# Desktop engraving mill

**Who it is for**
- Schools, maker rooms and small sign shops that engrave name plates, circuit boards, wood, plastic and brass.
- They buy from our catalogue, carry the machine from cupboard to bench, and service it with hand tools and standard spares.

**What it must do**
- Reach 130 × 100 mm, on work up to 30 mm high.
- Carry 2 kg of work with 30 N at the cutter from any horizontal side.
- Feed at 25 mm/s across the work and 10 mm/s vertically.
- Close an engraved outline to within 0.1 mm.
- Let the user set every axis by hand with the power off; the cutter must not sink by itself.
- Survive a beginner's program that drives an axis into its end.
- Have a stop control that cuts all motion, takes a 150 N blow, and does not restart the job when released.

**Limits**
- Space in use, leads included: 350 mm wide, 400 mm deep, 350 mm high.
- Mass: 6 kg at most, without the mains adapter.
- Dry indoor rooms, with dust and chips.

**What it must fit**
- Our 24 V, 150 W mains adapter with a 5.5 × 2.1 mm barrel plug.
- A computer's USB port.
- Cutters with a 3.175 mm shank.
- Our 33 mm square laser head, sold separately, in place of the cutting motor.

**Business**
- 600 machines a year.
- Works cost: 450 euros at most.
- Processes and suppliers are open.

---

The awkward load is the 30 N at the cutter, because the cutter hangs far below whatever guides it. The work is 30 mm high and the guides must pass over it, so I expect a lever of about 100 mm. The table's load is mild: 2 kg and 30 N, both taken downward, make 50 N.

**What moves, and what stands still**

I can move a gantry over a fixed table, or a table under a fixed gantry. A moving gantry drags the X motor, the Z motor, the spindle and all their leads. With a fixed one, only the Z and spindle leads move, and the beam ties both sides of the base together. I take the fixed gantry.

The base follows from the travel. The table's end brackets are 100 mm long and run between end plates 200 mm apart, which leaves 100 mm in Y. Across, the 60 mm carriage and two 3 mm stop-screw heads leave 200 − 60 − 6 = 134 mm. The spindle clamps are 80 mm wide, so at full X travel they reach 107 mm from the middle, past the gantry plates' inner faces at 100. The plates are therefore cut back, and the clamps pass 10.5 mm in front of them.

**Guides for a hanging cutter**

With the slide right down, the tip is 103 mm below the middle of the beam. A 30 N push toward the rear gives 30 × 0.103 = 3.1 N m, or a couple of 77 N on two guides 40 mm apart. Round rods are the cheap answer. A 12 mm rod, resting on its ends over 200 mm, bends 77 × 200³ / (48 × 210,000 × 1018) = 0.060 mm. The two rods bend opposite ways, so the tip moves 0.060 × 103 / 20 = 0.31 mm. That fails the 0.1 mm target. Ends that can't tilt at all would cut it to a quarter, 0.08 mm, which still uses up most of the target before anything else gives.

So I use size 9 profile rails, screwed down along their length. X has two 175 mm rails with one long block each; 134 mm of travel and a 40 mm block use 174 mm. Y has a rail on the inner face of each side member, with two short blocks. Z has two 100 mm rails with one short block each. The tip is 89 mm below those blocks, so each takes 30 × 0.089 / 2 = 1.3 N m as a tilting moment. A second pair would be stiffer, but it would need a taller slide and longer rails.

**Pushing without play**

The stepper is a NEMA 17 of 0.36 N m. At 1.2 A peak it gives 0.305 N m standing, and I count on half at full feed. On a belt pulley of 6.4 mm radius, 153 N mm gives 24 N, less than the cut. A Tr8 screw with a 4 mm lead, allowing for friction of 0.2, nut drag and seals, leaves about 57 N moving and 165 N standing. A full step is 4 / 200 = 0.02 mm, and 25 mm/s is 375 rpm. The screw is the motor's own shaft, so there is no coupling to buy or align. Ball screws would spend the cost target on force that the cut doesn't need.

A second nut, keyed to the first, is pushed away by a spring: 6.5 N/mm × 7 mm = 45 N. Two keeper screws hold it in place when the lead screw is drawn out.

**A frame that squares itself**

The side members, beam and table are stock slotted profile in 6063: sawn, milled to length and tapped in their own cores. A cast frame would need patterns and still the same machining. The plates are 6061, 10 mm thick, milled and anodised. That thickness holds a 5 mm bearing with a shoulder behind it, sunk screw heads, and M4 threads in the edges. It is also stiff enough: the gantry plates are over 40 mm wide at the neck and free for 69 mm, so two of them sway 30 × 69³ / (24 × 70,000 × 3333) = 0.002 mm.

Four 5 mm dowels in each gantry plate locate it on the side member and the beam. The table sets the side members' spacing, because each Y rail is slid into its blocks before the end plates go on. The rear plate is only 198 mm wide, so the gantry plates seat on the members alone.

Knobs on all three screws set the axes by hand. They are turned and knurled aluminium.

**Spindle**

A 775 brushed motor with an ER11 chuck suits the price and the 3.175 mm shanks. Two slit rings, 30 mm apart, clamp its 42 mm can, and four notches in their bores admit the corners of the 33 mm laser head. At the shank's full radius, 30 N asks for 30 × 1.59 = 48 N mm. The motor gives 40 continuously and 120 at the driver's limit, so a lasting cut of that kind is missed. It needs a stronger motor, or the buyer's consent to short cuts, which isn't in yet. An engraving point works at a smaller radius.

**Electronics behind the beam**

Laid flat beside the base, under the X motor, the 80 mm wide controller would bring the width to about 320 mm. That leaves 30 mm of the limit for plugs and leads, and puts the controller among the chips. It goes on the beam's back under a moulded ABS cover, the one piece that earns a mould. Peak current is 4 A for the spindle, 1.4 A for the steppers and 0.1 A for the logic: 5.5 A, against the adapter's 6.25 A. The stop button cuts all four drives and resets the controller. The motor leads and the spindle lead are tied to the cover, and different plugs keep the spindle's and the button's apart.

**Putting it together**

Blocks go on the brackets and brackets on the table; then come the side members, front plate, and rear plate with its motor. The end plates are tightened with the table run up to each in turn. The left gantry plate, beam with carriage, and right plate follow, then the Z frame, slide and spindle. For service, each motor comes off together with its plate and its screw, and the nuts stay captive. Blocks, bearings and drivers are standard spares; a supply of the steppers with their screws and matched nuts has to be settled. Screws and rails need sweeping and grease.

**Check against the brief**

- Reach: met in X, with 134 mm against 130. In Y the 100 mm is there only from stop to stop, with nothing spare for tolerances, so the brackets must become 1 mm shorter, for 101 mm. Its middle lies 7 mm behind the table's. The table is 80 mm deep, so 100 mm work overhangs it. A 100 mm table would meet the end plates at each end of travel.
- Work height: met, 34 mm under the Z frame's lip against 30.
- 2 kg and 30 N: thrust met by estimate, 57 N against 30, or 38 with the slide's weight on Z. The table's 50 N is little for its four blocks, rated at about 2.5 kN each. The spindle's lasting torque is missed, 40 N mm against 48. Stiffness at the tip is to be tested.
- Feeds: to be tested, since the torque at speed is assumed.
- 0.1 mm closure: to be tested. Springs 15 mm long when free would give 32 N, which barely covers a 30 N cut, and 3 N of seal drag could tip the balance. On Z the slide's 8 N would leave 24 N against a cutter that pulls down. The springs are therefore 17 mm long when free: 6.5 × 7 = 45 N covers 30 + 3 + 8 = 41 N, and still leaves about 57 N of thrust. Only 4 N are to spare on Z, so the springs' force and the seals' drag must be measured.
- Setting by hand: met, at about 8 N on the knob's rim, before the motor's detent.
- No sinking: to be tested. The thread's friction angle is 11.7° against a 10.3° climb, and there is no brake. If it sinks, Z needs a single-start screw, which climbs 5.2°.
- Running into an end: to be tested. 165 N on the flat of an M3 stop head, round its socket, is about 12 MPa. Downward, a Z stop 10 mm lower would let this cutter meet the table 9 mm before the slide met the stop, so the cutter could break and the table be marked. Where the stop sits, the tip halts 65 mm above the bench and the table's top is at 64, which leaves 1 mm. The manual forbids setting a cutter more than 15.5 mm out of its nut, as this one is; thin work may then need a board under it. Only the rings' grip sets the spindle's height, so the manual also has its front face clamped at least 1 mm above the lower ring's underside, each time the laser head has been in its place. Work that lies under the cutter is still in its way, and there the cutter can break. There are no limit switches, only sockets planned for them, so position is lost. The switches must be drawn, and the buyer asked whether a broken cutter still counts as surviving.
- Stop control: the 150 N blow is missed, because the machine rocks first. The cover's two keys see 150 / 35 = 4 MPa in shear. The button sits 37 mm behind the rear feet's edge, so I estimate that the machine rocks above 75 N with the table at the rear, and the user must reach past the gantry. The button must move to the front of the base, over a foot, at the price of a bracket and longer wires. The bracket, a safe way for the wires past the moving table, and a cover without the button's shelf have to be worked out. Cutting all motion, and no restart: to be tested.
- Space: met without the guard, 280 mm wide and 286 high, and about 345 deep with the Z lead's loop, against 350, 350 and 400.
- Mass: met by estimate, 4.7 to 5.3 kg against 6.
- Adapter and cutters: met, with a 5.5 × 2.1 mm socket, 5.5 A against 6.25, and a 3.175 mm collet.
- USB: to be tested. A USB-C socket stands on the controller's lower edge, behind an opening in the cover that lets the plug's grip through. The sockets for the limit switches are only planned and not yet drawn.
- Laser head: to be tested. Its body fits the rings, but the two M4 × 12 set screws that hold it there have yet to be added to the model's parts, and a lead that suits the spindle's supply must come with the head.
- Dust and chips: to be tested. Only the guide blocks are sure to be sealed; the screws and rails lie open, and a plain 625 bearing has no seals, so sealed ones must be ordered and covers for the screws worked out. There is no cable chain, and the spindle lead hangs free.
- Guarding: missed. The work area needs a clear guard that also stops the laser's light, with a door switch that cuts the drives; its size and cost have to be worked out, and its mass kept within the 0.7 kg left. The model that follows still lacks the guard and the moved button, and both hold up its release.
- Cost: not costed, so the 450 euros aren't shown; all pieces, with the guard, must be priced at 600 a year before release. Stock profile, one plate thickness, plain screws, open-loop steppers and a single mould serve it.

design.py (build123d, millimetres) builds the pieces and their assembly, and ends with product, the parts list, where each made piece names the folder of its shop programs. Its other words: bodies: what moves as one, the first standing still; joins: how the copies of a body hold; joints: a tree, each at 0 in the pose drawn; stops: copies that meet at the end of a range; couples: gears, screws, belts and cables; cables: drawn only; order: each copy with the way it comes from, and how far; show: about six seconds of the product at work; in_place: wound, tied or threaded where it sits; carries: the load of its use; yearly: how many are made in a year; spec: the ratings, loads, sizes and flows of such a product; drives: what moves each axis; tools: tool points with their payload; unit: two parts of one bought reducer or screw. Part 1 of 3:

FILE: design.py
"""Desktop engraving mill: fixed gantry, moving table, 775 spindle with an ER11 chuck."""
import math
from functools import cache

from build123d import *


# Screws: clearance hole, counterbore and pitch by thread size
CLEAR = {3: 3.4, 4: 4.5, 5: 5.5}
COUNTERBORE = {3: 6, 4: 8, 5: 10.5}
PITCH = {3: 0.5, 4: 0.7, 5: 0.8}
CAP_HEAD = {3: (5.5, 3, 2.5), 4: (7, 4, 3)}  # ISO 4762: across, high, key
BUTTON_HEAD = {3: (5.7, 1.65, 2), 4: (7.6, 2.2, 2.5), 5: (9.5, 2.75, 3)}  # ISO 7380
PAN_HEAD = {1.6: (3.2, 1.3), 3: (5.6, 2.4)}  # ISO 7045: across, high
SEAT_DEPTH = {3: 4, 4: 4.5, 5: 3}  # counterbores

# All blue plates
PLATE = 10
EDGE = 0.4  # chamfer round each face
LEAD_IN = 0.5  # chamfer on seats and pilot bores
REAM_STOCK, REAM_RUN_OUT = 0.2, 0.6  # a reamer's drill is so much smaller and deeper

# Series 20 slotted profile
CELL = 20
SLOT_MOUTH, SLOT_LIP = 6.2, 1.8
SLOT_WIDE, SLOT_SHOULDER = 11, 3.5
SLOT_FLOOR, SLOT_DEPTH = 5.8, 6.1
SLOT_NOTCH = 0.4  # centre line in the slot's floor
CORE_D, CORE_THREAD = 4.2, 16  # tapped M5
VOID_W, VOID_H, VOID_CORNER = 12.2, 10, 2.2
PROFILE_R = 1.5
LAND = (CELL - VOID_H) / 2  # the wall between two slots

# Base
BASE_W, BASE_L, END_H = 200, 200, 50
END_R = 1
REAR_GAP = 1  # at each end of the rear plate, so that the gantry plates seat on the side members alone
REAR_W = BASE_W - 2 * REAR_GAP
FOOT_H, FOOT_TOP_D, FOOT_SOLE_D, FOOT_X = 9, 20, 14, 80
FOOT_WEB, FOOT_THREAD = 4, 10
BASE_TOP = FOOT_H + END_H
END_Z = FOOT_H + END_H / 2
MEMBER_X, MEMBER_Z = (BASE_W - CELL) / 2, BASE_TOP - CELL
MEMBER_SLOTS = (MEMBER_Z - CELL / 2, MEMBER_Z + CELL / 2)
Y_SCREW_Z = 31

# MGN9 rails and blocks
RAIL_W, RAIL_H, RAIL_PITCH = 9, 6.5, 20
RAIL_HOLE, RAIL_SINK_D, RAIL_SINK = 3.5, 6, 3.5
TRACK_Z, TRACK_R, TRACK_PLAY = 4.6, 0.8, 0.03
LONG_RAIL, SHORT_RAIL, RAIL_SPAN, RAIL_LEAD_IN = 175, 100, 40, 0.3
RAIL_SEAT_W, RAIL_SEAT = 9.1, 0.5  # milled into the profiles; each rail is pushed against its seat's lower edge
BLOCK_W, BLOCK_TOP, BLOCK_SKIRT, BLOCK_END = 20, 10, 2, 5
BLOCK_ACROSS, BLOCK_THREAD = 15, 3.6  # M3 x 3 and its run-out
SHORT_BLOCK, SHORT_ALONG = 18.9, 10  # MGN9C
LONG_BLOCK, LONG_ALONG = 29.9, 16  # MGN9H
RAIL_CAP_D, RAIL_CAP_H = 6.1, 1.2
END_SCREW_Y, END_SCREW_Z, END_SCREW_SINK = 7.4, 4.4, 1.5  # M1.6 screws of the ball returns

# Table
TABLE_W, TABLE_CELLS, TABLE_TOP = 134, 4, 64
TABLE_Y = -9
TABLE_Z = TABLE_TOP - CELL / 2
TABLE_CORE_Y = 1.5 * CELL  # the outer cores take the brackets' screws
TABLE_SEAT = 6.5  # spot face under the nut seat's screws
Y_TRAVEL = 100
Y_BLOCK_Y = 22
BRACKET_T = (BASE_W - TABLE_W) / 2 - (CELL - RAIL_SEAT) - BLOCK_TOP  # milled, like the rail's seat and the table's end
BRACKET_EAR, BRACKET_R, BRACKET_ROOT_R = 76, 2, 4.5
BRACKET_L = BASE_L - Y_TRAVEL  # its ends stop the table at the end plates
BRACKET_LOW, BRACKET_STEP = 26, TABLE_TOP - CELL
BRACKET_TOP = TABLE_TOP - SLOT_DEPTH - 0.1  # under the slots' floors, so that clamp nuts slide in from both ends
BRACKET_LEDGE, BRACKET_LIP = 2.5, 1.5  # shoulders for the table and for the blocks' datum sides
BRACKET_SINK_D, BRACKET_FLOOR = 6.5, 1.2  # counterbores in which the blocks' screws float
Y_SEAT_Y, Y_SEAT_SCREW_X = -CELL / 2, 15
Y_SEAT_W, Y_SEAT_BELOW, Y_SEAT_KEY, Y_SEAT_KEY_H, Y_SEAT_THREAD = 40, 12, 6, 1.5, 13
Y_SEAT_TAIL, Y_SEAT_TAIL_T = 17.5, 4.5  # under the second nut, for its keeper screws
Y_SEAT_ABOVE = TABLE_TOP - CELL - Y_SCREW_Z

# Gantry
BEAM_CELLS, BEAM_Y, BEAM_Z = 4, 110, 168  # front face and middle
BEAM_H = BEAM_CELLS * CELL
BEAM_SCREW_Z = 1.5 * CELL  # the outer cores, clear of the motor
X_SCREW_Y = 98
GANTRY_FRONT, GANTRY_TOE, GANTRY_HEEL = 77, 27, 110
GANTRY_KNEE_Z, GANTRY_TOE_Z = 101, 58  # ends of the front slope
GANTRY_NECK_Z, GANTRY_HEEL_Z = 122, 75  # ends of the rear slope
GANTRY_CROWN_R, GANTRY_SWEEP_R, GANTRY_CORNER_R = 25, 30, 3
GANTRY_SCREW_Y, GANTRY_DOWEL_Y = (44, 78), (36, 92)
GANTRY_DOWEL_D, GANTRY_PRESS, GANTRY_SLIP = 5, 4.98, 5.02  # dowels that square the gantry; their holes in the plates and in the profiles
BEAM_DOWEL_Z, BEAM_DOWEL_DEPTH = CELL / 2, 6  # the inner cores

# NEMA 17 stepper whose shaft is the lead screw
MOTOR_W, MOTOR_L, MOTOR_FRONT, MOTOR_REAR = 42.3, 38, 8, 9.5
MOTOR_CAP_CORNER, MOTOR_STACK_CORNER = 4, 7.5
MOTOR_BOLTS, PILOT_D, PILOT_H = 31, 22, 2
THROUGH_HOLE, THROUGH_SINK_D, THROUGH_SINK = 3.2, 6.2, 3  # for the screws that hold the motor together
PILOT_BORE = 22.1
SHAFT_D, SHAFT_FLAT, REAR_SHAFT = 5, 0.5, 10
ROTOR_D, STATOR_BORE, YOKE_D, POLES, POLE_W = 22, 22.4, 36, 8, 3.5
COLLAR_D, END_PLAY = 7.5, 0.02  # spacers between a rotor and its bearings
MOTOR_SOCKET, MOTOR_SOCKET_Z = (5, 16, 6.5), 4.5 - MOTOR_L  # JST PH, 6 ways
SCREW_D, SCREW_ROOT, LEAD, STARTS = 8, 5.5, 4, 2  # Tr8x4 (P2)
THREAD_START, LONG_THREAD, Z_THREAD, JOURNAL = 1.5, 208, 112, 23
BEARING_D, BEARING_W = 16, 5  # 625
BEARING_SEAT, BEARING_RELIEF = 15.99, 13  # N7

# Tr8 nut pair and its spring
NUT_D, NUT_FLANGE_D, NUT_FLANGE_T, NUT_BOLTS = 10.2, 22, 3.5, 16
NUT_SEAT, NUT_BORE, NUT_THREAD = 12, 10.3, 8
NUT_TANG, NUT_TANG_W, PRELOAD_D, PRELOAD_T = 4, 4, 14, 2
SPRING_OD, SPRING_WIRE, SPRING_COILS, SPRING_FITTED, SPRING_FREE = 13.4, 1.4, 3, 10, 17  # 45 N, more than the cutter's 30 N, the slide's 8 and the seals' 3
KEEPER_SPAN, KEEPER_GAP, KEEPER_L, KEEPER_SINK = 11.8, 0.4, 14, 1.8  # two M3 screws hold the second nut in while the lead screw is out
KEEPER_BACK = NUT_SEAT + SPRING_FITTED + PRELOAD_T + KEEPER_GAP + 3 / 2  # from the first nut's flange
KEEPER_THREAD = KEEPER_L + 1

# Knobs
KNOB_D, KNOB_L, KNOB_HEAD, KNOB_NECK_D, KNOB_EDGE = 20, 20, 10.5, 15, 1
KNOB_BORE, KNOB_BORE_L, KNOB_SET_Z, KNOB_ROOT_R = 5.02, 12, 5, 0.5
KNOB_GAP, Z_KNOB_GAP = 1.5, 0.5
KNURL_TEETH, KNURL_DEPTH, KNURL_SLANT = 48, 0.25, 20  # diamond knurl

# X carriage
CARRIAGE_X = 4
CARRIAGE_W, CARRIAGE_H, CARRIAGE_T, CARRIAGE_R = 60, 66, 15, 1
CARRIAGE_Y = BEAM_Y + RAIL_SEAT - BLOCK_TOP
X_STOP_AT, X_STOP_THREAD = (24, 4), 7  # a screw head on each side meets the gantry plate
X_TRAVEL = BASE_W - CARRIAGE_W - 2 * CAP_HEAD[3][1]
X_NUT_X, X_BOSS_W, X_BOSS_H = 21, 19, 7.5
X_CHANNEL_W, X_CHANNEL_DEPTH, X_CHANNEL_R, X_NOTCH_W, X_NOTCH_R = 19, 10, 3.5, 32, 4.5
REBATE, REBATE_PLAY = 1, 0.1  # grooves that square the Z back plate to its neighbours

# Z frame
Z_W = 60
Z_BOTTOM, Z_TOP = 108, 217  # between the lip and the top plate
Z_BACK_Y = CARRIAGE_Y - CARRIAGE_T + REBATE
Z_FACE_Y = Z_BACK_Y - PLATE
Z_BACK_BOLTS = (20, 40)
Z_END_FRONT, Z_END_R = 31, 4
Z_END_REAR, Z_END_SCREW_X, Z_END_THREAD = 90, 13, 13
Z_TAIL_W, Z_TAIL_END, Z_TAIL_ROOT_R, Z_TIE_Y, Z_TIE_SPAN = 16, 128, 7, 121, 7  # the top plate's tail, to which the Z lead is tied
Z_SCREW_Y = 56
Z_TRAVEL = 35

# Z slide and spindle rings
SLIDE_Z, SLIDE_H, SLIDE_T = 182.5, 30, 13  # its middle stands at SLIDE_Z
SLIDE_Y = Z_FACE_Y - BLOCK_TOP
SLIDE_BOSS_W, SLIDE_BOSS_FRONT, SLIDE_BOSS_REAR, SLIDE_WELL_D = 18, 10, 19, 15
RING_W, RING_R, RING_EAR, RING_CORNER_R, RING_BLEND_R = 80, 28, 5, 3, 5
RING_BORE = 42.05
RING_SLIT_Y, RING_SLIT, PINCH_X, PINCH_THREAD = 3, 1.5, 35, 18
RING_NOTCH_W = 23  # round the nut's flange
LASER_CORNER, LASER_CORNER_D = 15.4, 6  # room for the corners of a 33 mm square laser module
RING_SCREW_X, RING_THREAD = 22, 11
DOWEL_X, DOWEL_D, DOWEL_L, DOWEL_DEPTH = 14.5, 3, 10, 5
DOWEL_PRESS, DOWEL_SLIP, DOWEL_LEAD_IN = 2.98, 3.03, 0.3  # holes in the slide and in the rings
RING_BOLT_Y = SLIDE_Y - SLIDE_T / 2
RING_LOW, RING_HIGH = SLIDE_Z - SLIDE_H / 2 - PLATE, SLIDE_Z + SLIDE_H / 2
Z_UP = Z_TOP - CAP_HEAD[3][1] - RING_HIGH - PLATE
Z_STOP_Z = SLIDE_Z - SLIDE_H / 2 + Z_UP - Z_TRAVEL - CAP_HEAD[4][0] / 2

# 775 spindle motor and ER11 chuck
SPINDLE_Y, SPINDLE_Z = 7, 158.5  # its front face
CAN_D, CAN_L, CAN_WALL = 42, 66.5, 1.5
CAN_BOSS_D, CAN_BOSS_H, CAN_BOLTS = 17.5, 4.5, 29
VENT_W, VENT_H, VENT_Z = 17.5, 8, 48
SPINDLE_SHAFT, SPINDLE_TAIL = 17, 16
CAN_REAR_BOSS_H = 2.5  # 3 mm under the spindle board, whose legs stand out 1.9
SPINDLE_BEARING_D, SPINDLE_BEARING_W, ARMATURE_D, COMMUTATOR_D = 13, 4, 29.4, 11
TAB_Y, TAB_W, TAB_T, TAB_H = 17, 4.5, 0.5, 9
CHUCK_D, CHUCK_BODY, CHUCK_L, CHUCK_THREAD_D, CHUCK_FLATS = 16, 24.5, 35, 14, 14
CHUCK_Z, CHUCK_TURN, CHUCK_SET_Z = SPINDLE_Z - CAN_BOSS_H - 1, 15, -6
COLLET_D, COLLET_CONE = 11, 8
COLLET_NUT_D, COLLET_NUT_FLATS, COLLET_NUT_Z, COLLET_NUT_L = 19, 17, -30, 14
CUTTER_D, CUTTER_L, CUTTER_TIP, CUTTER_POINT, CUTTER_FLAT = 3.175, 33, 0.1, 20, 10.5
TIP_Z = 93.5

# Spindle board, measured from the spindle's axis
PCB_T = 1.6
DISC_D, DISC_HOLE, DISC_Z, TAB_SLOT = 43, 7, 230.5, (5.2, 1)
CAPACITOR, CAPACITOR_AT, CAPACITOR_TURN = (18, 10, 17), (-10.2, -2.7), -56
LAMP_AT = (-16, -9.5)
CAPACITOR_LEGS, LAMP_LEGS, LEG_D, LEG_L = (15, 1), (2.54, 0.9), 0.6, 3.5  # pitch and hole; all legs are cut to LEG_L
JACK, JACK_AXIS, JACK_X = (14.4, 9, 11), 6.5, 21.5  # DC-005 socket for 5.5 x 2.1 plugs
JACK_PIN, JACK_PIN_PITCH, JACK_SIDE_PIN, JACK_SLOT = 13.7, 6, 4.7, (3, 1)  # its legs, from its mouth
JACK_LEG = (2.2, 0.4)
USB_SOCKET, USB_DEPTH, USB_TONGUE = (7.35, 8.94, 3.16), 6.2, (6.7, 0.7)  # USB-C
PLUG_GAP, PLUG_L = 1.5, 31
PLUG_GRIP = 0.04  # how tight each plug is in its socket
SPINDLE_LEAD_D, MOTOR_LEAD_D, STOP_WIRE_D = 2.8, 5, 2

# Controller on the back of the beam, measured from the board's middle
BOARD_W, BOARD_H, BOARD_R, BOARD_X = 130, 72, 3, 25
BOARD_BOLTS, BOARD_HOLE = (120, 3 * CELL), 3.2
SPACER_D, SPACER_H = 10, 5  # wide enough to bridge a slot
STANDOFF_FLATS, STANDOFF_H, STANDOFF_STUD, STANDOFF_THREAD = 5.5, 25, 12, 7
BOARD_Y = BEAM_Y + CELL + SPACER_H
DRIVER_X, DRIVER_Y, SOCKET_Y = (-36, -11, 14), 13.5, 29  # X, Y and Z
HEADER, HEADER_SPAN, HEADER_PITCH, HEADER_PIN, HEADER_PIN_L = (20.3, 2.5, 8.5), 12.7, 2.54, 0.64, 6  # 8 ways, two for each driver
SPINDLE_SOCKET_AT, STOP_SOCKET_AT, INLET_X, USB_X = (46, SOCKET_Y), (58, 2), 42, 14
XH_SOCKET, XH_PLUG_H = (12.4, 5.8, 7), 10  # JST XH, 4 ways
VH_SOCKET, VH_PLUG_H = (7.9, 8.5, 3.2), 14  # JST VH, 2 ways
VH_PITCH, VH_PINS_Y, VH_HOLE = 3.96, 0.55, 1.7
MICRO_FIT, MICRO_FIT_PLUG = (9.65, 3.9, 9.9), (6.85, 3.9, 7.7)  # Molex Micro-Fit 3.0, 2 ways, so that the spindle's lead and the stop button's can't be swapped
MICRO_FIT_PITCH, MICRO_FIT_HOLE, MICRO_FIT_TAIL = 3, 1.02, 3.2
MICRO_FIT_PEG_SPAN, MICRO_FIT_PEG_Y, MICRO_FIT_PEG_HOLE = 9, -1.96, 1.27
MICRO_FIT_NOSE, MICRO_FIT_NOSE_L, MICRO_FIT_KEY, MICRO_FIT_RAMP = 2.5, 7, 0.6, 1.4
MICRO_FIT_PLUG_H = MICRO_FIT[2] + MICRO_FIT_PLUG[2]
COVER_ENDS, COVER_T, COVER_R, COVER_EDGE_R, COVER_DRAFT = (-69, 122), 3, 6, 4.5, 2
SHELF_X, SHELF_Y = 72, 25.5  # the cover's left end is a shelf, on which the stop button stands level with the beam's top
COVER_KEYS, COVER_KEY = (-CELL / 2, CELL / 2), (5.8, 2.5)  # two keys in the beam's slots take a blow on the button
COVER_RIM, COVER_Z = 0.3 - SPACER_H, PCB_T + STANDOFF_H  # the rim just clears the beam
COVER_TOP = COVER_Z + COVER_T
COVER_WINDOW, COVER_WINDOW_Y, COVER_CUT_R = (18, 25), 20.5, 2  # for the leads, the drivers' trimmers and the warm air
COVER_NOTCHES, NOTCH_DRAFT = [(INLET_X, 13, 14.5), (USB_X, 14, 9), (-28, 50, 9.5)], 3  # place, width and top: supply, USB, inputs and fresh air
TIE_Y, TIE_SLOT, TIE_BAND, TIE_HEAD = 2, (2, 4), (1, 2.5), (4.5, 4.5, 3.5)  # cable ties
STOP_X, STOP_Z, STOP_D, STOP_HOLE, STOP_THREAD, STOP_DEPTH = 103, 14, 16, 16.25, 9, 21
STOP_TAB, STOP_TAB_SPAN = (2.8, 0.5, 7), 8

UP = (Align.CENTER, Align.CENTER, Align.MIN)
DOWN = (Align.CENTER, Align.CENTER, Align.MAX)
SIDES = (-1, 1)


def row(count, pitch):
    return [(k - (count - 1) / 2) * pitch for k in range(count)]


def grid(wide, high):
    return [(i * wide / 2, j * high / 2) for i in SIDES for j in SIDES]


def polar(radius, angle):
    return radius * math.cos(math.radians(angle)), radius * math.sin(math.radians(angle))


def facing(origin, z_dir, x_dir=None):
    """A place whose z axis points along z_dir."""
    return Location(Plane(origin, x_dir=x_dir or ((0, 1, 0) if z_dir[0] else (1, 0, 0)), z_dir=z_dir))


LONG_HOLES, SHORT_HOLES = row(9, RAIL_PITCH), row(5, RAIL_PITCH)  # screws and caps take turns
NUT_HOLES = [polar(NUT_BOLTS / 2, a) for a in (45, 135, 225, 315)]
MOTOR_HOLES = grid(MOTOR_BOLTS, MOTOR_BOLTS)
END_HOLES = [(s * MEMBER_X, z - END_Z) for s in SIDES for z in MEMBER_SLOTS]
END_AXIS = (0, Y_SCREW_Z - END_Z)
GANTRY_HOLES = [(y - X_SCREW_Y, z - BEAM_Z) for y in GANTRY_SCREW_Y for z in MEMBER_SLOTS]
BEAM_HOLES = [(BEAM_Y + CELL / 2 - X_SCREW_Y, s * BEAM_SCREW_Z) for s in SIDES]
GANTRY_DOWELS = [*[(y - X_SCREW_Y, MEMBER_Z - BEAM_Z) for y in GANTRY_DOWEL_Y], *[(BEAM_Y + CELL / 2 - X_SCREW_Y, s * BEAM_DOWEL_Z) for s in SIDES]]
MEMBER_DOWELS = [(y, 0) for y in GANTRY_DOWEL_Y]
KEEPERS = row(2, KEEPER_SPAN)
X_KEEPERS = [(X_NUT_X - KEEPER_BACK, y) for y in KEEPERS]
Y_KEEPERS = [(x, -Y_SEAT_BELOW, NUT_SEAT / 2 - KEEPER_BACK) for x in KEEPERS]
Z_KEEPERS = [(x, -SLIDE_BOSS_FRONT, SLIDE_H / 2 - KEEPER_BACK) for x in KEEPERS]
Z_TIE_HOLES = [(x, Z_TIE_Y - Z_SCREW_Y) for x in row(2, Z_TIE_SPAN)]
STOP_SEAT = facing((STOP_X, SHELF_Y - (STOP_Z - COVER_RIM) * math.tan(math.radians(COVER_DRAFT)), STOP_Z), (0, *polar(1, COVER_DRAFT)), (1, 0, 0))
BRACKET_BLOCK_HOLES = [(s * Y_BLOCK_Y + x, y) for s in SIDES for x, y in grid(SHORT_ALONG, BLOCK_ACROSS)]
BRACKET_TABLE_HOLES = [(s * TABLE_CORE_Y, TABLE_Z - MEMBER_Z) for s in SIDES]
TABLE_HOLES = [(s * Y_SEAT_SCREW_X, Y_SEAT_Y) for s in SIDES]
BEAM_RAIL_HOLES = [(x, s * RAIL_SPAN / 2) for s in SIDES for x in LONG_HOLES[::2]]
CARRIAGE_BLOCK_HOLES = [(x, s * RAIL_SPAN / 2 + y) for s in SIDES for x, y in grid(LONG_ALONG, BLOCK_ACROSS)]
X_AXIS_Z = CARRIAGE_Y - X_SCREW_Y
Z_RAIL_Z = Z_BOTTOM + SHORT_RAIL / 2
Z_RAIL_HOLES = [(s * RAIL_SPAN / 2, Z_RAIL_Z - BEAM_Z + z) for s in SIDES for z in SHORT_HOLES[::2]]
Z_BACK_ENDS = (Z_BOTTOM - REBATE - BEAM_Z, Z_TOP + REBATE - BEAM_Z)
Z_GROOVE_Y = Z_BACK_Y - PLATE / 2 - Z_SCREW_Y
Z_END_HOLES = [(s * Z_END_SCREW_X, Z_GROOVE_Y) for s in SIDES]
SLIDE_BLOCK_HOLES = [(s * RAIL_SPAN / 2 + x, z) for s in SIDES for x, z in grid(BLOCK_ACROSS, SHORT_ALONG)]
RING_REAR = SLIDE_Y - SPINDLE_Y
VH_PINS = [(x, VH_PINS_Y) for x in row(2, VH_PITCH)]
MICRO_FIT_PINS = [(x, 0) for x in row(2, MICRO_FIT_PITCH)]
MICRO_FIT_PEGS = [(x, MICRO_FIT_PEG_Y) for x in row(2, MICRO_FIT_PEG_SPAN)]
LEADS = [*[(x, MOTOR_LEAD_D) for x in DRIVER_X], (SPINDLE_SOCKET_AT[0], SPINDLE_LEAD_D)]
END_SCREWS = [facing((BLOCK_END, s * END_SCREW_Y, END_SCREW_Z), (1, 0, 0)) for s in SIDES]


# ---------------------------------------------------------------- features that several pieces share


def plate(outline, thickness=PLATE):
    """A plate from z = 0 up, chamfered round both faces."""
    with BuildPart() as p:
        extrude(outline, thickness)
        faces = p.faces().sort_by(Axis.Z)
        chamfer(faces[0].edges() + faces[-1].edges(), EDGE)
    return p.part


def bore(d, depth, lead_in=LEAD_IN):
    """The room of a bore with a chamfered mouth, from z = 0 down."""
    with BuildPart() as p:
        Cylinder(d / 2, depth, align=DOWN)
        Cone(d / 2, d / 2 + lead_in, lead_in, align=DOWN)
    return p.part


def sunk_hole(size, depth=PLATE):
    """The room of a counterbored screw hole, from z = 0 down."""
    with BuildPart() as p:
        Cylinder(CLEAR[size] / 2, depth, align=DOWN)
        Cylinder(COUNTERBORE[size] / 2, SEAT_DEPTH[size], align=DOWN)
    return p.part


def tap_drill_depth(size, thread):
    return thread + 3 * PITCH[size]


def tapped_hole(size, thread):
    """The room of a blind tapped hole and of its drill, from z = 0 down."""
    core = (size - PITCH[size]) / 2
    with BuildPart() as p:
        Cylinder(size / 2, thread, align=DOWN)
        Cylinder(core, tap_drill_depth(size, thread), align=DOWN)
    return p.part


def reamed_hole(d, depth, lead_in):
    """The room of a blind reamed hole and of its drill, from z = 0 down."""
    with BuildPart() as p:
        add(bore(d, depth, lead_in))
        Cylinder(round(d - REAM_STOCK, 1) / 2, depth + REAM_RUN_OUT, align=DOWN)
    return p.part


def places(points, z, way=1):
    """Places on a face at height z that looks up (1) or down (-1)."""
    return Locations(*[facing((x, y, z), (0, 0, way)) for x, y in points])


def bearing_seat():
    """The room of a 625 bearing's seat through a plate, from z = 0 down."""
    with BuildPart() as p:
        add(bore(BEARING_SEAT, BEARING_W))
        Cylinder(BEARING_RELIEF / 2, PLATE, align=DOWN)
    return p.part


def slot_outline():
    """A T-slot whose mouth lies at the origin and opens toward +y."""
    half = [(SLOT_MOUTH / 2, 0), (SLOT_MOUTH / 2, -SLOT_LIP), (SLOT_WIDE / 2, -SLOT_LIP), (SLOT_WIDE / 2, -SLOT_SHOULDER),
            (SLOT_FLOOR / 2, -SLOT_DEPTH), (1.5 * SLOT_NOTCH, -SLOT_DEPTH)]
    return [(-x, y) for x, y in half] + [(0, -SLOT_DEPTH - SLOT_NOTCH)] + half[::-1]


@cache
def profile_section(cells):
    """Series 20 profile, so many cells wide."""
    with BuildSketch() as s:
        RectangleRounded(cells * CELL, CELL, PROFILE_R)
        mouths = [Location((u, side * CELL / 2), 90 - 90 * side) for u in row(cells, CELL) for side in SIDES]
        with Locations(*mouths, *[Location((side * cells * CELL / 2, 0), -90 * side) for side in SIDES]):
            Polygon(*slot_outline(), align=None, mode=Mode.SUBTRACT)
        with GridLocations(CELL, 0, cells, 1):
            Circle(CORE_D / 2, mode=Mode.SUBTRACT)
        with GridLocations(CELL, 0, cells - 1, 1):
            add(octagon(VOID_W, VOID_H, VOID_CORNER), mode=Mode.SUBTRACT)
    return s.sketch


def octagon(wide, high, corner):
    with BuildSketch() as s:
        Rectangle(wide, high)
        chamfer(s.vertices(), corner)
    return s.sketch


def profile(cells, length, cores, rails=()):
    """A length of profile along x, with the given cores tapped M5 at both ends, and seats for rails on top."""
    with BuildPart() as p:
        extrude(Plane.YZ * profile_section(cells), length / 2, both=True)
        with Locations(*[facing((s * length / 2, y, 0), (s, 0, 0)) for s in SIDES for y in cores]):
            Cylinder(5 / 2, CORE_THREAD, align=DOWN, mode=Mode.SUBTRACT)
        for y in rails:
            with Locations((0, y, CELL / 2)):
                Box(length, RAIL_SEAT_W, RAIL_SEAT, align=DOWN, mode=Mode.SUBTRACT)
    return p.part


def turned(*outline):
    """A round body from its (radius, z) outline."""
    with BuildPart() as p:
        with BuildSketch(Plane.XZ):
            with BuildLine():
                Polyline(*outline, close=True)
            make_face()
        revolve(axis=Axis.Z)
    return p.part


def tube(outside, inside, length):
    with BuildPart() as p:
        Cylinder(outside / 2, length, align=UP)
        Cylinder(inside / 2, length, align=UP, mode=Mode.SUBTRACT)
    return p.part


# ---------------------------------------------------------------- base


def end_outline(width=BASE_W):
    with BuildSketch() as s:
        RectangleRounded(width, END_H, END_R)
    return s.sketch


def end_plate(width=BASE_W):
    """Front and rear plate as far as they are alike; z = 0 is the inner face."""
    with BuildPart() as p:
        add(plate(end_outline(width)))
        with places(END_HOLES, PLATE):
            add(sunk_hole(5), mode=Mode.SUBTRACT)
        with Locations(*[facing((s * FOOT_X, -END_H / 2, PLATE / 2), (0, -1, 0)) for s in SIDES]):
            add(tapped_hole(4, FOOT_THREAD), mode=Mode.SUBTRACT)  # for the feet
    return p.part


def make_front_plate():
    with BuildPart() as p:
        add(end_plate())
        with places([END_AXIS], 0, -1):
            add(bearing_seat(), mode=Mode.SUBTRACT)
    return p.part


def make_rear_plate():
    with BuildPart() as p:
        add(end_plate(REAR_W))
        with places([END_AXIS], PLATE):
            add(bore(PILOT_BORE, PLATE), mode=Mode.SUBTRACT)  # NEMA 17 pilot and bolts
        with places([(x, END_AXIS[1] + y) for x, y in MOTOR_HOLES], 0, -1):
            add(sunk_hole(3), mode=Mode.SUBTRACT)
    return p.part


def make_side_member():
    """The rail's seat is on top, the gantry plate's face below; x runs toward the rear."""
    with BuildPart() as p:
        add(profile(2, BASE_L, row(2, CELL), rails=[0]))
        with places([(x, 0) for x in LONG_HOLES[::2]], CELL / 2):
            Hole(3 / 2, CELL / 2)  # M3 for the Y rail
        with places(MEMBER_DOWELS, -CELL / 2, -1):
            add(bore(GANTRY_SLIP, CELL / 2, DOWEL_LEAD_IN), mode=Mode.SUBTRACT)
    return p.part


# ---------------------------------------------------------------- table


def make_table():
    with BuildPart() as p:
        add(profile(TABLE_CELLS, TABLE_W, (-TABLE_CORE_Y, TABLE_CORE_Y)))
        with places(TABLE_HOLES, CELL / 2):
            CounterBoreHole(CLEAR[4] / 2, COUNTERBORE[4] / 2, TABLE_SEAT)
    return p.part


def bracket_outline():
    low, step, top = (z - MEMBER_Z for z in (BRACKET_LOW, BRACKET_STEP, BRACKET_TOP))
    with BuildSketch() as s:
        with Locations((0, (low + step) / 2)):
            Rectangle(BRACKET_L, step - low)
        with Locations((0, (step + top) / 2)):
            Rectangle(BRACKET_EAR, top - step)
        fillet(s.vertices().filter_by(lambda v: abs(v.Y - step) < 0.01 and abs(v.X) < BRACKET_L / 2 - 1), BRACKET_ROOT_R)
        fillet(s.vertices().filter_by(lambda v: v.Y > top - 0.01 or abs(v.X) > BRACKET_L / 2 - 1), BRACKET_R)
    return s.sketch


def make_table_bracket():
    """Joins one end of the table to two rail blocks; z = 0 lies on the blocks. A lip lines the blocks up, and the table stands on a ledge."""
    inner = BRACKET_T + BRACKET_LEDGE
    with BuildPart() as p:
        extrude(Plane.XY.offset(-BRACKET_LIP) * bracket_outline(), BRACKET_LIP + inner)
        with Locations((0, -BLOCK_W / 2, 0)):
            Box(BRACKET_L, 2 * CELL, BRACKET_LIP, align=(Align.CENTER, Align.MIN, Align.MAX), mode=Mode.SUBTRACT)
        with Locations((0, BRACKET_STEP - MEMBER_Z, inner)):
            Box(BRACKET_L, CELL, BRACKET_LEDGE, align=(Align.CENTER, Align.MIN, Align.MAX), mode=Mode.SUBTRACT)
        with places(BRACKET_TABLE_HOLES, BRACKET_T):
            Hole(CLEAR[5] / 2)
        with places(BRACKET_BLOCK_HOLES, inner):
            CounterBoreHole(CLEAR[3] / 2, BRACKET_SINK_D / 2, inner - BRACKET_FLOOR)
    return p.part


def y_seat_outline():
    with BuildSketch() as s:
        with Locations((0, -Y_SEAT_BELOW)):
            Rectangle(Y_SEAT_W, Y_SEAT_BELOW + Y_SEAT_ABOVE + Y_SEAT_KEY_H, align=(Align.CENTER, Align.MIN))
        fillet(s.vertices().group_by(Axis.Y)[0], BRACKET_R)
    return s.sketch


def make_y_nut_seat():
    """Hangs under the table, keyed into one of its slots"""
    with BuildPart() as p:
        extrude(Plane.XY.offset(-NUT_SEAT / 2 - Y_SEAT_TAIL) * y_seat_outline(), NUT_SEAT + Y_SEAT_TAIL)
        with Locations((0, Y_SEAT_TAIL_T - Y_SEAT_BELOW, -NUT_SEAT / 2)):
            Box(Y_SEAT_W, 2 * CELL, Y_SEAT_TAIL, align=(Align.CENTER, Align.MIN, Align.MAX), mode=Mode.SUBTRACT)
        with Locations(*[facing(at, (0, -1, 0)) for at in Y_KEEPERS]):
            Hole(3 / 2, Y_SEAT_TAIL_T)
        with Locations(*[(0, Y_SEAT_ABOVE + Y_SEAT_KEY_H, s * (Y_SEAT_KEY + NUT_SEAT) / 2) for s in SIDES]):
            Box(Y_SEAT_W, 2 * Y_SEAT_KEY_H, NUT_SEAT, mode=Mode.SUBTRACT)
        with places([(0, 0)], NUT_SEAT / 2):
            add(bore(NUT_BORE, NUT_SEAT, EDGE), mode=Mode.SUBTRACT)
        with places(NUT_HOLES, NUT_SEAT / 2):
            add(tapped_hole(3, NUT_THREAD), mode=Mode.SUBTRACT)
        with Locations(*[facing((s * Y_SEAT_SCREW_X, Y_SEAT_ABOVE + Y_SEAT_KEY_H, 0), (0, 1, 0)) for s in SIDES]):
            add(tapped_hole(4, Y_SEAT_THREAD + Y_SEAT_KEY_H), mode=Mode.SUBTRACT)
    return p.part


# ---------------------------------------------------------------- gantry


def gantry_outline():
    """The gantry plate seen from the right, with the X screw at the origin."""
    top, bottom, rear = BEAM_Z + BEAM_H / 2, MEMBER_Z - CELL, BEAM_Y + CELL
    corners = [(GANTRY_TOE, bottom, GANTRY_CORNER_R), (GANTRY_HEEL, bottom, GANTRY_CORNER_R), (GANTRY_HEEL, GANTRY_HEEL_Z, GANTRY_SWEEP_R),
               (rear, GANTRY_NECK_Z, GANTRY_SWEEP_R), (rear, top, GANTRY_CORNER_R), (GANTRY_FRONT, top, GANTRY_CROWN_R),
               (GANTRY_FRONT, GANTRY_KNEE_Z, GANTRY_SWEEP_R), (GANTRY_TOE, GANTRY_TOE_Z, GANTRY_SWEEP_R)]
    with BuildSketch() as s:
        Polygon(*[(y - X_SCREW_Y, z - BEAM_Z) for y, z, _ in corners], align=None)
        for y, z, radius in corners:
            fillet(s.vertices().sort_by_distance((y - X_SCREW_Y, z - BEAM_Z, 0))[0], radius)
    return s.sketch


def make_left_gantry_plate():
    with BuildPart() as p:
        add(plate(gantry_outline()))
        with places(GANTRY_HOLES + BEAM_HOLES, 0, -1):
            add(sunk_hole(5), mode=Mode.SUBTRACT)
        with places([(0, 0)], PLATE):
            add(bearing_seat(), mode=Mode.SUBTRACT)
        with places(GANTRY_DOWELS, PLATE):
            add(reamed_hole(GANTRY_PRESS, DOWEL_DEPTH, DOWEL_LEAD_IN), mode=Mode.SUBTRACT)
    return p.part


def make_right_gantry_plate():
    with BuildPart() as p:
        add(plate(gantry_outline()))
        with places(GANTRY_HOLES + BEAM_HOLES, PLATE):
            add(sunk_hole(5), mode=Mode.SUBTRACT)
        with places([(0, 0)], PLATE):
            add(bore(PILOT_BORE, PLATE), mode=Mode.SUBTRACT)  # NEMA 17 pilot and bolts
        with places(MOTOR_HOLES, 0, -1):
            add(sunk_hole(3), mode=Mode.SUBTRACT)
        with places(GANTRY_DOWELS, 0, -1):
            add(reamed_hole(GANTRY_PRESS, DOWEL_DEPTH, DOWEL_LEAD_IN), mode=Mode.SUBTRACT)
    return p.part


def make_beam():
    with BuildPart() as p:
        add(profile(BEAM_CELLS, BASE_W, (-BEAM_SCREW_Z, BEAM_SCREW_Z), rails=row(2, RAIL_SPAN)))
        with places(BEAM_RAIL_HOLES, CELL / 2):
            Hole(3 / 2, CELL / 2)  # M3 for the X rails
        with Locations(*[facing((s * BASE_W / 2, t * BEAM_DOWEL_Z, 0), (s, 0, 0)) for s in SIDES for t in SIDES]):
            add(reamed_hole(GANTRY_SLIP, BEAM_DOWEL_DEPTH, DOWEL_LEAD_IN), mode=Mode.SUBTRACT)
    return p.part


# ---------------------------------------------------------------- X carriage and Z frame


def carriage_outline():
    """With a notch for the nut's flange."""
    with BuildSketch() as s:
        Rectangle(CARRIAGE_W, CARRIAGE_H)
        with Locations((X_NUT_X, 0)):
            Rectangle(CARRIAGE_W, X_NOTCH_W, align=(Align.MIN, Align.CENTER), mode=Mode.SUBTRACT)
        fillet(s.vertices().group_by(Axis.X)[1], X_NOTCH_R)
        fillet(s.vertices().filter_by(lambda v: abs(v.Y) > X_NOTCH_W), CARRIAGE_R)
    return s.sketch


def make_x_carriage():
    """Sits on the two X blocks at z = 0 and holds the X nut between them"""
    with BuildPart() as p:
        extrude(carriage_outline(), CARRIAGE_T)
        with Locations((X_NUT_X - NUT_SEAT / 2, 0, 0)):
            Box(NUT_SEAT, X_BOSS_W, X_BOSS_H, align=DOWN)
        with BuildSketch():
            with Locations((X_NUT_X - NUT_SEAT, 0)):
                RectangleRounded(CARRIAGE_W, X_CHANNEL_W, X_CHANNEL_R, align=(Align.MAX, Align.CENTER))
        extrude(amount=X_CHANNEL_DEPTH, mode=Mode.SUBTRACT)
        with Locations(facing((X_NUT_X, 0, X_AXIS_Z), (1, 0, 0))):
            add(bore(NUT_BORE, NUT_SEAT, EDGE), mode=Mode.SUBTRACT)
            with Locations(*NUT_HOLES):
                add(tapped_hole(3, NUT_THREAD), mode=Mode.SUBTRACT)
        with places(CARRIAGE_BLOCK_HOLES, CARRIAGE_T):
            add(sunk_hole(3, CARRIAGE_T), mode=Mode.SUBTRACT)
        with places(grid(*Z_BACK_BOLTS), CARRIAGE_T):
            Hole(4 / 2, CARRIAGE_T)
        with places(X_KEEPERS, CARRIAGE_T):
            CounterBoreHole(3 / 2, COUNTERBORE[3] / 2, KEEPER_SINK, CARRIAGE_T)
        with Locations(*[facing((s * CARRIAGE_W / 2, *X_STOP_AT), (s, 0, 0)) for s in SIDES]):
            add(tapped_hole(3, X_STOP_THREAD), mode=Mode.SUBTRACT)
    return p.part


def z_back_outline():
    with BuildSketch() as s:
        with Locations((0, sum(Z_BACK_ENDS) / 2)):
            Rectangle(Z_W, Z_BACK_ENDS[1] - Z_BACK_ENDS[0])
    return s.sketch


def make_z_back_plate():
    """Carries the Z rails on its front face; the origin is level with the X screw."""
    with BuildPart() as p:
        add(plate(z_back_outline()))
        Box(Z_W, CARRIAGE_H + REBATE_PLAY, REBATE, align=UP, mode=Mode.SUBTRACT)  # for the carriage
        with places(grid(*Z_BACK_BOLTS), PLATE):
            add(sunk_hole(4), mode=Mode.SUBTRACT)
        with places(Z_RAIL_HOLES, PLATE):
            Hole(3 / 2)
        with places([(0, Z_STOP_Z - BEAM_Z)], PLATE):
            Hole(4 / 2)  # for the slide's lower stop
        with Locations(*[facing((x, y, PLATE / 2), (0, s, 0)) for x, _ in Z_END_HOLES for s, y in zip(SIDES, Z_BACK_ENDS)]):
            add(tapped_hole(4, Z_END_THREAD), mode=Mode.SUBTRACT)
    return p.part


def z_end_outline():
    with BuildSketch() as s:
        with Locations((0, (Z_END_FRONT + Z_END_REAR) / 2 - Z_SCREW_Y)):
            Rectangle(Z_W, Z_END_REAR - Z_END_FRONT)
        fillet(s.vertices().group_by(Axis.Y)[0], Z_END_R)
        fillet(s.vertices().group_by(Axis.Y)[-1], END_R)
    return s.sketch


def z_top_outline():
    rear = Z_END_REAR - Z_SCREW_Y
    with BuildSketch() as s:
        add(z_end_outline())
        with Locations((0, rear)):
            Rectangle(Z_TAIL_W, Z_TAIL_END - Z_END_REAR, align=(Align.CENTER, Align.MIN))
        fillet(s.vertices().filter_by(lambda v: abs(v.Y - rear) < 0.01 and abs(v.X) < Z_TAIL_W), Z_TAIL_ROOT_R)
        fillet(s.vertices().group_by(Axis.Y)[-1], Z_END_R)
    return s.sketch


def z_end_plate(outline):
    """Grooved at z = 0 for the back plate; the origin lies on the Z screw's axis."""
    with BuildPart() as p:
        add(plate(outline))
        with Locations((0, Z_GROOVE_Y, 0)):
            Box(Z_W, PLATE + REBATE_PLAY, REBATE, align=UP, mode=Mode.SUBTRACT)
        with places(Z_END_HOLES, PLATE):
            add(sunk_hole(4), mode=Mode.SUBTRACT)
    return p.part


def make_z_bottom_lip():
    return z_end_plate(z_end_outline())


def make_z_top_plate():
    with BuildPart() as p:
        add(z_end_plate(z_top_outline()))
        with places([(0, 0)], PLATE):
            add(bore(PILOT_BORE, PLATE), mode=Mode.SUBTRACT)  # NEMA 17 pilot and bolts
        with places(MOTOR_HOLES + Z_TIE_HOLES, PLATE):
            Hole(CLEAR[3] / 2)
    return p.part


# ---------------------------------------------------------------- Z slide


def make_z_slide():
    """Sits on the two Z blocks and holds the Z nut; the origin lies on the Z screw's axis."""
    bolt_y, rear = RING_BOLT_Y - Z_SCREW_Y, SLIDE_Y - Z_SCREW_Y
    with BuildPart() as p:
        with BuildSketch():
            with Locations((0, bolt_y)):
                Rectangle(Z_W, SLIDE_T)
            with Locations((0, (SLIDE_BOSS_REAR - SLIDE_BOSS_FRONT) / 2)):
                Rectangle(SLIDE_BOSS_W, SLIDE_BOSS_FRONT + SLIDE_BOSS_REAR)
        extrude(amount=SLIDE_H / 2, both=True)
        with Locations(*[facing((x, rear, z), (0, 1, 0)) for x, z in SLIDE_BLOCK_HOLES]):
            Hole(CLEAR[3] / 2, SLIDE_T)
        with places([(0, 0)], SLIDE_H / 2):
            add(bore(NUT_BORE, NUT_SEAT, EDGE), mode=Mode.SUBTRACT)
            with Locations(*NUT_HOLES):
                add(tapped_hole(3, NUT_THREAD), mode=Mode.SUBTRACT)
        with places([(0, 0)], -SLIDE_H / 2, -1):
            Cylinder(SLIDE_WELL_D / 2, SLIDE_H - NUT_SEAT, align=DOWN, mode=Mode.SUBTRACT)  # for the spring
        for way in SIDES:
            with places([(s * RING_SCREW_X, bolt_y) for s in SIDES], way * SLIDE_H / 2, way):
                add(tapped_hole(4, RING_THREAD), mode=Mode.SUBTRACT)
            with places([(s * DOWEL_X, bolt_y) for s in SIDES], way * SLIDE_H / 2, way):
                add(reamed_hole(DOWEL_PRESS, DOWEL_DEPTH, DOWEL_LEAD_IN), mode=Mode.SUBTRACT)  # both rings are dowelled in line
        with Locations(*[facing(at, (0, -1, 0)) for at in Z_KEEPERS]):
            add(tapped_hole(3, KEEPER_THREAD), mode=Mode.SUBTRACT)
    return p.part


def ring_outline():
    with BuildSketch() as s:
        with Locations((0, -RING_EAR)):
            RectangleRounded(RING_W, RING_EAR + RING_REAR, RING_CORNER_R, align=(Align.CENTER, Align.MIN))
        Circle(RING_R)
        fillet(s.vertices().filter_by(lambda v: abs(math.hypot(v.X, v.Y) - RING_R) < 0.01), RING_BLEND_R)
        with Locations((0, Z_SCREW_Y - SPINDLE_Y + RING_NOTCH_W / 2)):
            SlotCenterToCenter(RING_NOTCH_W, RING_NOTCH_W, rotation=90, mode=Mode.SUBTRACT)
    return s.sketch


def make_spindle_ring():
    """A slit clamp for the 42 mm spindle, with a set screw hole for a laser module."""
    bolt_y = RING_BOLT_Y - SPINDLE_Y
    with BuildPart() as p:
        add(plate(ring_outline()))
        with places([(0, 0)], PLATE):
            add(bore(RING_BORE, PLATE), mode=Mode.SUBTRACT)
        with places(grid(2 * LASER_CORNER, 2 * LASER_CORNER), PLATE):
            Hole(LASER_CORNER_D / 2)
        with places([(s * RING_SCREW_X, bolt_y) for s in SIDES], PLATE):
            Hole(CLEAR[4] / 2)
        with places([(s * DOWEL_X, bolt_y) for s in SIDES], PLATE):
            Hole(DOWEL_SLIP / 2)
        with Locations(facing((0, -RING_R, PLATE / 2), (0, -1, 0))):
            Hole(4 / 2, RING_R)
        with Locations(facing((PINCH_X, -RING_EAR, PLATE / 2), (0, -1, 0))):
            add(tapped_hole(4, PINCH_THREAD), mode=Mode.SUBTRACT)
            Hole(CLEAR[4] / 2, RING_EAR + RING_SLIT_Y)
        with Locations((0, RING_SLIT_Y, 0)):
            Box(RING_W, RING_SLIT, PLATE, align=(Align.MIN, Align.CENTER, Align.MIN), mode=Mode.SUBTRACT)
    return p.part


def make_knob():
    """Knurled on its head; z = 0 is the end of the neck."""
    neck, head, shoulder = KNOB_NECK_D / 2, KNOB_D / 2, KNOB_L - KNOB_HEAD
    with BuildPart() as p:
        add(turned((0, 0), (neck - EDGE, 0), (neck, EDGE), (neck, shoulder), (head - KNOB_EDGE, shoulder), (head, shoulder + KNOB_EDGE),
                   (head, KNOB_L - KNOB_EDGE), (head - KNOB_EDGE, KNOB_L), (0, KNOB_L)))
        fillet(p.edges().filter_by(GeomType.CIRCLE).filter_by_position(Axis.Z, shoulder, shoulder).sort_by(SortBy.RADIUS)[0], KNOB_ROOT_R)
        for hand in SIDES:
            with PolarLocations(head - KNURL_DEPTH + 1 / math.sqrt(2), KNURL_TEETH):
                with Locations(Pos(0, 0, KNOB_L - KNOB_HEAD / 2) * Rot(hand * KNURL_SLANT, 0, 0)):
                    Box(1, 1, KNOB_D, rotation=(0, 0, 45), mode=Mode.SUBTRACT)
        with places([(0, 0)], 0, -1):
            add(reamed_hole(KNOB_BORE, KNOB_BORE_L, EDGE), mode=Mode.SUBTRACT)
        with Locations(facing((neck, 0, KNOB_SET_Z), (1, 0, 0))):
            Hole(4 / 2, neck)  # M4 set screw
    return p.part


def make_nut_spring():
    return tube(SPRING_OD, SPRING_OD - 2 * SPRING_WIRE, SPRING_FITTED)


# ---------------------------------------------------------------- boards and cover


JACK_LEGS = [Location((-JACK_PIN, 0), 90), Location((JACK_PIN_PITCH - JACK_PIN, 0), 90), Location((JACK_PIN_PITCH / 2 - JACK_PIN, JACK_SIDE_PIN))]


def jack_slots():
    """For the three legs of a DC-005 socket whose mouth is at the origin and opens toward +x."""
    with BuildSketch() as s:
        with Locations(*JACK_LEGS):
            SlotOverall(*JACK_SLOT)
    return s.sketch


def make_spindle_board():
    with BuildPart() as p:
        with BuildSketch():
            Circle(DISC_D / 2)
            Circle(DISC_HOLE / 2, mode=Mode.SUBTRACT)
            with GridLocations(0, 2 * TAB_Y, 1, 2):
                SlotOverall(*TAB_SLOT, mode=Mode.SUBTRACT)
            with Locations((JACK_X, 0)):
                add(jack_slots(), mode=Mode.SUBTRACT)
            for at, (pitch, hole) in ((CAPACITOR_AT, CAPACITOR_LEGS), (LAMP_AT, LAMP_LEGS)):
                with Locations(Location(at, CAPACITOR_TURN)):
                    with GridLocations(pitch, 0, 2, 1):
                        Circle(hole / 2, mode=Mode.SUBTRACT)
        extrude(amount=PCB_T)
    return p.part


def make_controller_board():
    with BuildPart() as p:
        with BuildSketch():
            RectangleRounded(BOARD_W, BOARD_H, BOARD_R)
            with GridLocations(*BOARD_BOLTS, 2, 2):
                Circle(BOARD_HOLE / 2, mode=Mode.SUBTRACT)
            with Locations(Location((INLET_X, -BOARD_H / 2), -90)):
                add(jack_slots(), mode=Mode.SUBTRACT)
            with Locations(Location(STOP_SOCKET_AT, 90)):
                with Locations(*VH_PINS):
                    Circle(VH_HOLE / 2, mode=Mode.SUBTRACT)
            with Locations(SPINDLE_SOCKET_AT):
                for points, hole in ((MICRO_FIT_PINS, MICRO_FIT_HOLE), (MICRO_FIT_PEGS, MICRO_FIT_PEG_HOLE)):
                    with Locations(*points):
                        Circle(hole / 2, mode=Mode.SUBTRACT)
        extrude(amount=PCB_T)
    return p.part


def cover_form(inset):
    """The cover's outside or, set in by its wall, its inside."""
    (right, left), half, root = COVER_ENDS, BEAM_H / 2 - inset, (SHELF_X - inset, SHELF_Y - inset)
    corners = [(right + inset, -half), (left - inset, -half), (left - inset, root[1]), root, (root[0], half), (right + inset, half)]
    with BuildPart() as p:
        with BuildSketch(Plane.XY.offset(COVER_RIM)) as s:
            Polygon(*corners, align=None)
            for corner in corners:
                fillet(s.vertices().sort_by_distance((*corner, 0))[0], COVER_R - COVER_T + inset if corner == root else COVER_R - inset)
        extrude(amount=COVER_TOP - inset - COVER_RIM, taper=COVER_DRAFT)
        fillet(p.faces().sort_by(Axis.Z)[-1].edges(), COVER_EDGE_R - inset)
    return p.part


def cover_notches():
    """The room of the notches in the cover's lower wall, drawn on outward."""
    with BuildPart() as p:
        with BuildSketch(Plane.XZ) as notches:
            for x, wide, top in COVER_NOTCHES:
                with Locations((x, COVER_RIM)):
                    Trapezoid(wide, top - COVER_RIM, 90 - NOTCH_DRAFT, align=(Align.CENTER, Align.MIN))
            fillet(notches.vertices().filter_by(lambda v: v.Y > 0), COVER_CUT_R)
        extrude(amount=BEAM_H)
    return p.part

def moulded_cover():
    """The cover as it leaves the mould."""
    with BuildPart() as p:
        add(cover_form(0))
        add(cover_form(COVER_T), mode=Mode.SUBTRACT)
        with Locations(*[(COVER_ENDS[1] - COVER_T / 2, y, COVER_RIM) for y in COVER_KEYS]):
            Box(COVER_T, *COVER_KEY, align=DOWN)
        chamfer(p.edges().group_by(Axis.Z)[0].filter_by(Axis.X), LEAD_IN)
        fillet(p.edges().filter_by(Axis.X).filter_by_position(Axis.Z, COVER_RIM, COVER_RIM).filter_by_position(Axis.X, COVER_ENDS[1] - COVER_T, COVER_ENDS[1]), COVER_T / 4)
        with BuildSketch(Plane.XY.offset(COVER_Z)):
            with GridLocations(*BOARD_BOLTS, 2, 2):
                Circle(CLEAR[3] / 2)
            for x, d in LEADS:
                with Locations((x, COVER_WINDOW_Y)):
                    RectangleRounded(*COVER_WINDOW, COVER_CUT_R)
                with Locations(*[(x + u, TIE_Y) for u in row(2, d + TIE_SLOT[0])]):
                    RectangleRounded(*TIE_SLOT, COVER_T / 4)
        extrude(amount=COVER_T, mode=Mode.SUBTRACT)
        add(cover_notches(), mode=Mode.SUBTRACT)
    return p.part


def make_controller_cover():
    """Closed on top and at both ends against chips; it carries the stop button, which is struck downward, and the leads' ties"""
    with BuildPart() as p:
        add(moulded_cover())
        with Locations(STOP_SEAT):
            Hole(STOP_HOLE / 2, 2 * COVER_T)
    return p.part


# ---------------------------------------------------------------- bought: fasteners


def socket_screw(body, top, key, depth):
    with BuildPart() as p:
        add(body)
        with BuildSketch(Plane.XY.offset(top)):
            RegularPolygon(key / 2, 6, major_radius=False)
        extrude(amount=-depth, mode=Mode.SUBTRACT)
    return p.part


def shank(size, length):
    tip = 0.12 * size
    return [(0, -length), (size / 2 - tip, -length), (size / 2, tip - length)]


@cache
def make_cap_screw(size, length):
    across, high, key = CAP_HEAD[size]
    head = [(size / 2, 0), (across / 2, 0), (across / 2, 0.9 * high), (0.45 * across, high), (0, high)]
    return socket_screw(turned(*shank(size, length), *head), high, key, 0.55 * high)


@cache
def make_button_screw(size, length):
    across, high, key = BUTTON_HEAD[size]
    with BuildPart() as p:
        with BuildSketch(Plane.XZ):
            with BuildLine():
                rim = Polyline((0.2 * across, high), (0, high), *shank(size, length), (size / 2, 0), (across / 2, 0), (across / 2, 0.15 * high))
                ThreePointArc(rim @ 1, (0.37 * across, 0.66 * high), rim @ 0)
            make_face()
        revolve(axis=Axis.Z)
    return socket_screw(p.part, high, key, 0.6 * high)


def make_dowel(d):
    tip = d / 10
    return turned((0, 0), (d / 2 - tip, 0), (d / 2, tip), (d / 2, DOWEL_L - tip), (d / 2 - tip, DOWEL_L), (0, DOWEL_L))


def make_pan_screw(size, length):
    across, high = PAN_HEAD[size]
    with BuildPart() as p:
        add(turned(*shank(size, length), (size / 2, 0), (across / 2, 0), (across / 2, 0.45 * high), (0.3 * across, high), (0, high)))
        with Locations((0, 0, high)):
            with PolarLocations(0, 2, angular_range=180):
                Box(across / 2, 0.22 * size, 0.55 * high, align=DOWN, mode=Mode.SUBTRACT)
    return p.part


@cache
def make_set_screw(length):
    return socket_screw(turned(*shank(4, length), (2, 0), (0, 0)), 0, 2, 2)


@cache
def make_slot_nut(size):
    """Sliding nut for series 20 slots; z = 0 is the profile's face, x runs along the slot."""
    half = [(2.95, -0.8), (2.95, -SLOT_LIP), (5, -SLOT_LIP), (5, -3.4), (3.2, -5.2)]
    with BuildPart() as p:
        with BuildSketch(Plane.YZ):
            Polygon(*[(-y, z) for y, z in half], *half[::-1], align=None)
        extrude(amount=5, both=True)
        Hole(size / 2)
    return p.part


def make_standoff():
    """z = 0 lies on the board."""
    with BuildPart() as p:
        with BuildSketch():
            RegularPolygon(STANDOFF_FLATS / 2, 6, major_radius=False)
        extrude(amount=STANDOFF_H)
        add(turned(*shank(3, STANDOFF_STUD), (3 / 2, 0), (0, 0)))
        with Locations((0, 0, STANDOFF_H)):
            add(tapped_hole(3, STANDOFF_THREAD), mode=Mode.SUBTRACT)
    return p.part


@cache
def make_cable_tie(d, web=COVER_T):
    """Drawn tight round a lead and the web under it; z = 0 is the face that the lead lies on."""
    thick, wide = TIE_BAND
    with BuildPart() as p:
        with BuildSketch(Plane.XZ):
            for grow, mode in ((thick, Mode.ADD), (0, Mode.SUBTRACT)):
                with Locations((0, d / 2)):
                    Circle(d / 2 + grow, mode=mode)
                    Rectangle(d + 2 * grow, d / 2 + web + grow, align=(Align.CENTER, Align.MAX), mode=mode)
        extrude(amount=wide / 2, both=True)
        with Locations((0, 0, d)):
            Box(*TIE_HEAD, align=UP)
    return p.part


def make_foot():
    """z = 0 lies on the plate, the sole is at z = FOOT_H."""
    top, sole = FOOT_TOP_D / 2, FOOT_SOLE_D / 2
    with BuildPart() as p:
        add(turned((CLEAR[4] / 2, 0), (top, 0), (top, 0.5), (sole + 0.3, FOOT_H - 2.5), (sole, FOOT_H), (4.2, FOOT_H), (4.2, FOOT_WEB), (CLEAR[4] / 2, FOOT_WEB)))
        fillet(p.edges().group_by(Axis.Z)[-1].sort_by(SortBy.LENGTH)[-1], 1)
    return p.part


# ---------------------------------------------------------------- bought: MGN9 guides


def make_rail(length, holes):
    with BuildPart() as p:
        with BuildSketch(Plane.YZ) as section:
            Rectangle(RAIL_W, RAIL_H, align=(Align.CENTER, Align.MIN))
            chamfer(section.vertices(), 0.3)
            with Locations(*[(s * RAIL_W / 2, TRACK_Z) for s in SIDES]):
                Circle(TRACK_R, mode=Mode.SUBTRACT)
        extrude(amount=length / 2, both=True)
        with BuildSketch():
            add(octagon(length, RAIL_W, RAIL_LEAD_IN))
        extrude(amount=RAIL_H, mode=Mode.INTERSECT)
        with places([(x, 0) for x in holes], RAIL_H):
            CounterBoreHole(RAIL_HOLE / 2, RAIL_SINK_D / 2, RAIL_SINK)
    return p.part


def make_rail_cap():
    return turned((0, 0), (RAIL_CAP_D / 2, 0), (RAIL_CAP_D / 2, 0.3 - RAIL_CAP_H), (RAIL_CAP_D / 2 - 0.3, -RAIL_CAP_H), (0, -RAIL_CAP_H))


def saddle(inset):
    """A block's section round its rail."""
    with BuildSketch(Plane.YZ) as s:
        with Locations((0, BLOCK_SKIRT)):
            Rectangle(BLOCK_W - 2 * inset, BLOCK_TOP - BLOCK_SKIRT - inset, align=(Align.CENTER, Align.MIN))
        Rectangle(RAIL_W + 0.4, 2 * (RAIL_H + 0.3), mode=Mode.SUBTRACT)
    return s.sketch


def make_block(length, along):
    with BuildPart() as p:
        extrude(saddle(0), length / 2, both=True)
        with Locations(*[facing((0, s * RAIL_W / 2, TRACK_Z), (1, 0, 0)) for s in SIDES]):
            Cylinder(TRACK_R - TRACK_PLAY, length)
        with Locations((0, 0, BLOCK_TOP)):
            Box(length, 9, 0.3, align=DOWN, mode=Mode.SUBTRACT)
        with places(grid(along, BLOCK_ACROSS), BLOCK_TOP):
            Hole(3 / 2, BLOCK_THREAD + 0.4)
        with Locations(*[facing((s * length / 2, t * END_SCREW_Y, END_SCREW_Z), (s, 0, 0)) for s in SIDES for t in SIDES]):
            Hole(1.6 / 2, 3.5)
    return p.part


def make_block_end():
    """Ball return and end seal; x = 0 lies on the body."""
    with BuildPart() as p:
        extrude(saddle(0.3), BLOCK_END)
        with Locations(*END_SCREWS):
            CounterBoreHole(1.8 / 2, 3.4 / 2, END_SCREW_SINK)
    return p.part


# ---------------------------------------------------------------- bought: lead screw steppers (z = 0 is the mounting face, the screw points to +z)

STACK_L = MOTOR_L - MOTOR_FRONT - MOTOR_REAR
STACK_Z = -MOTOR_FRONT - STACK_L / 2
MOTOR_BEARINGS_Z = (-1.5 - BEARING_W, 2 - MOTOR_L)
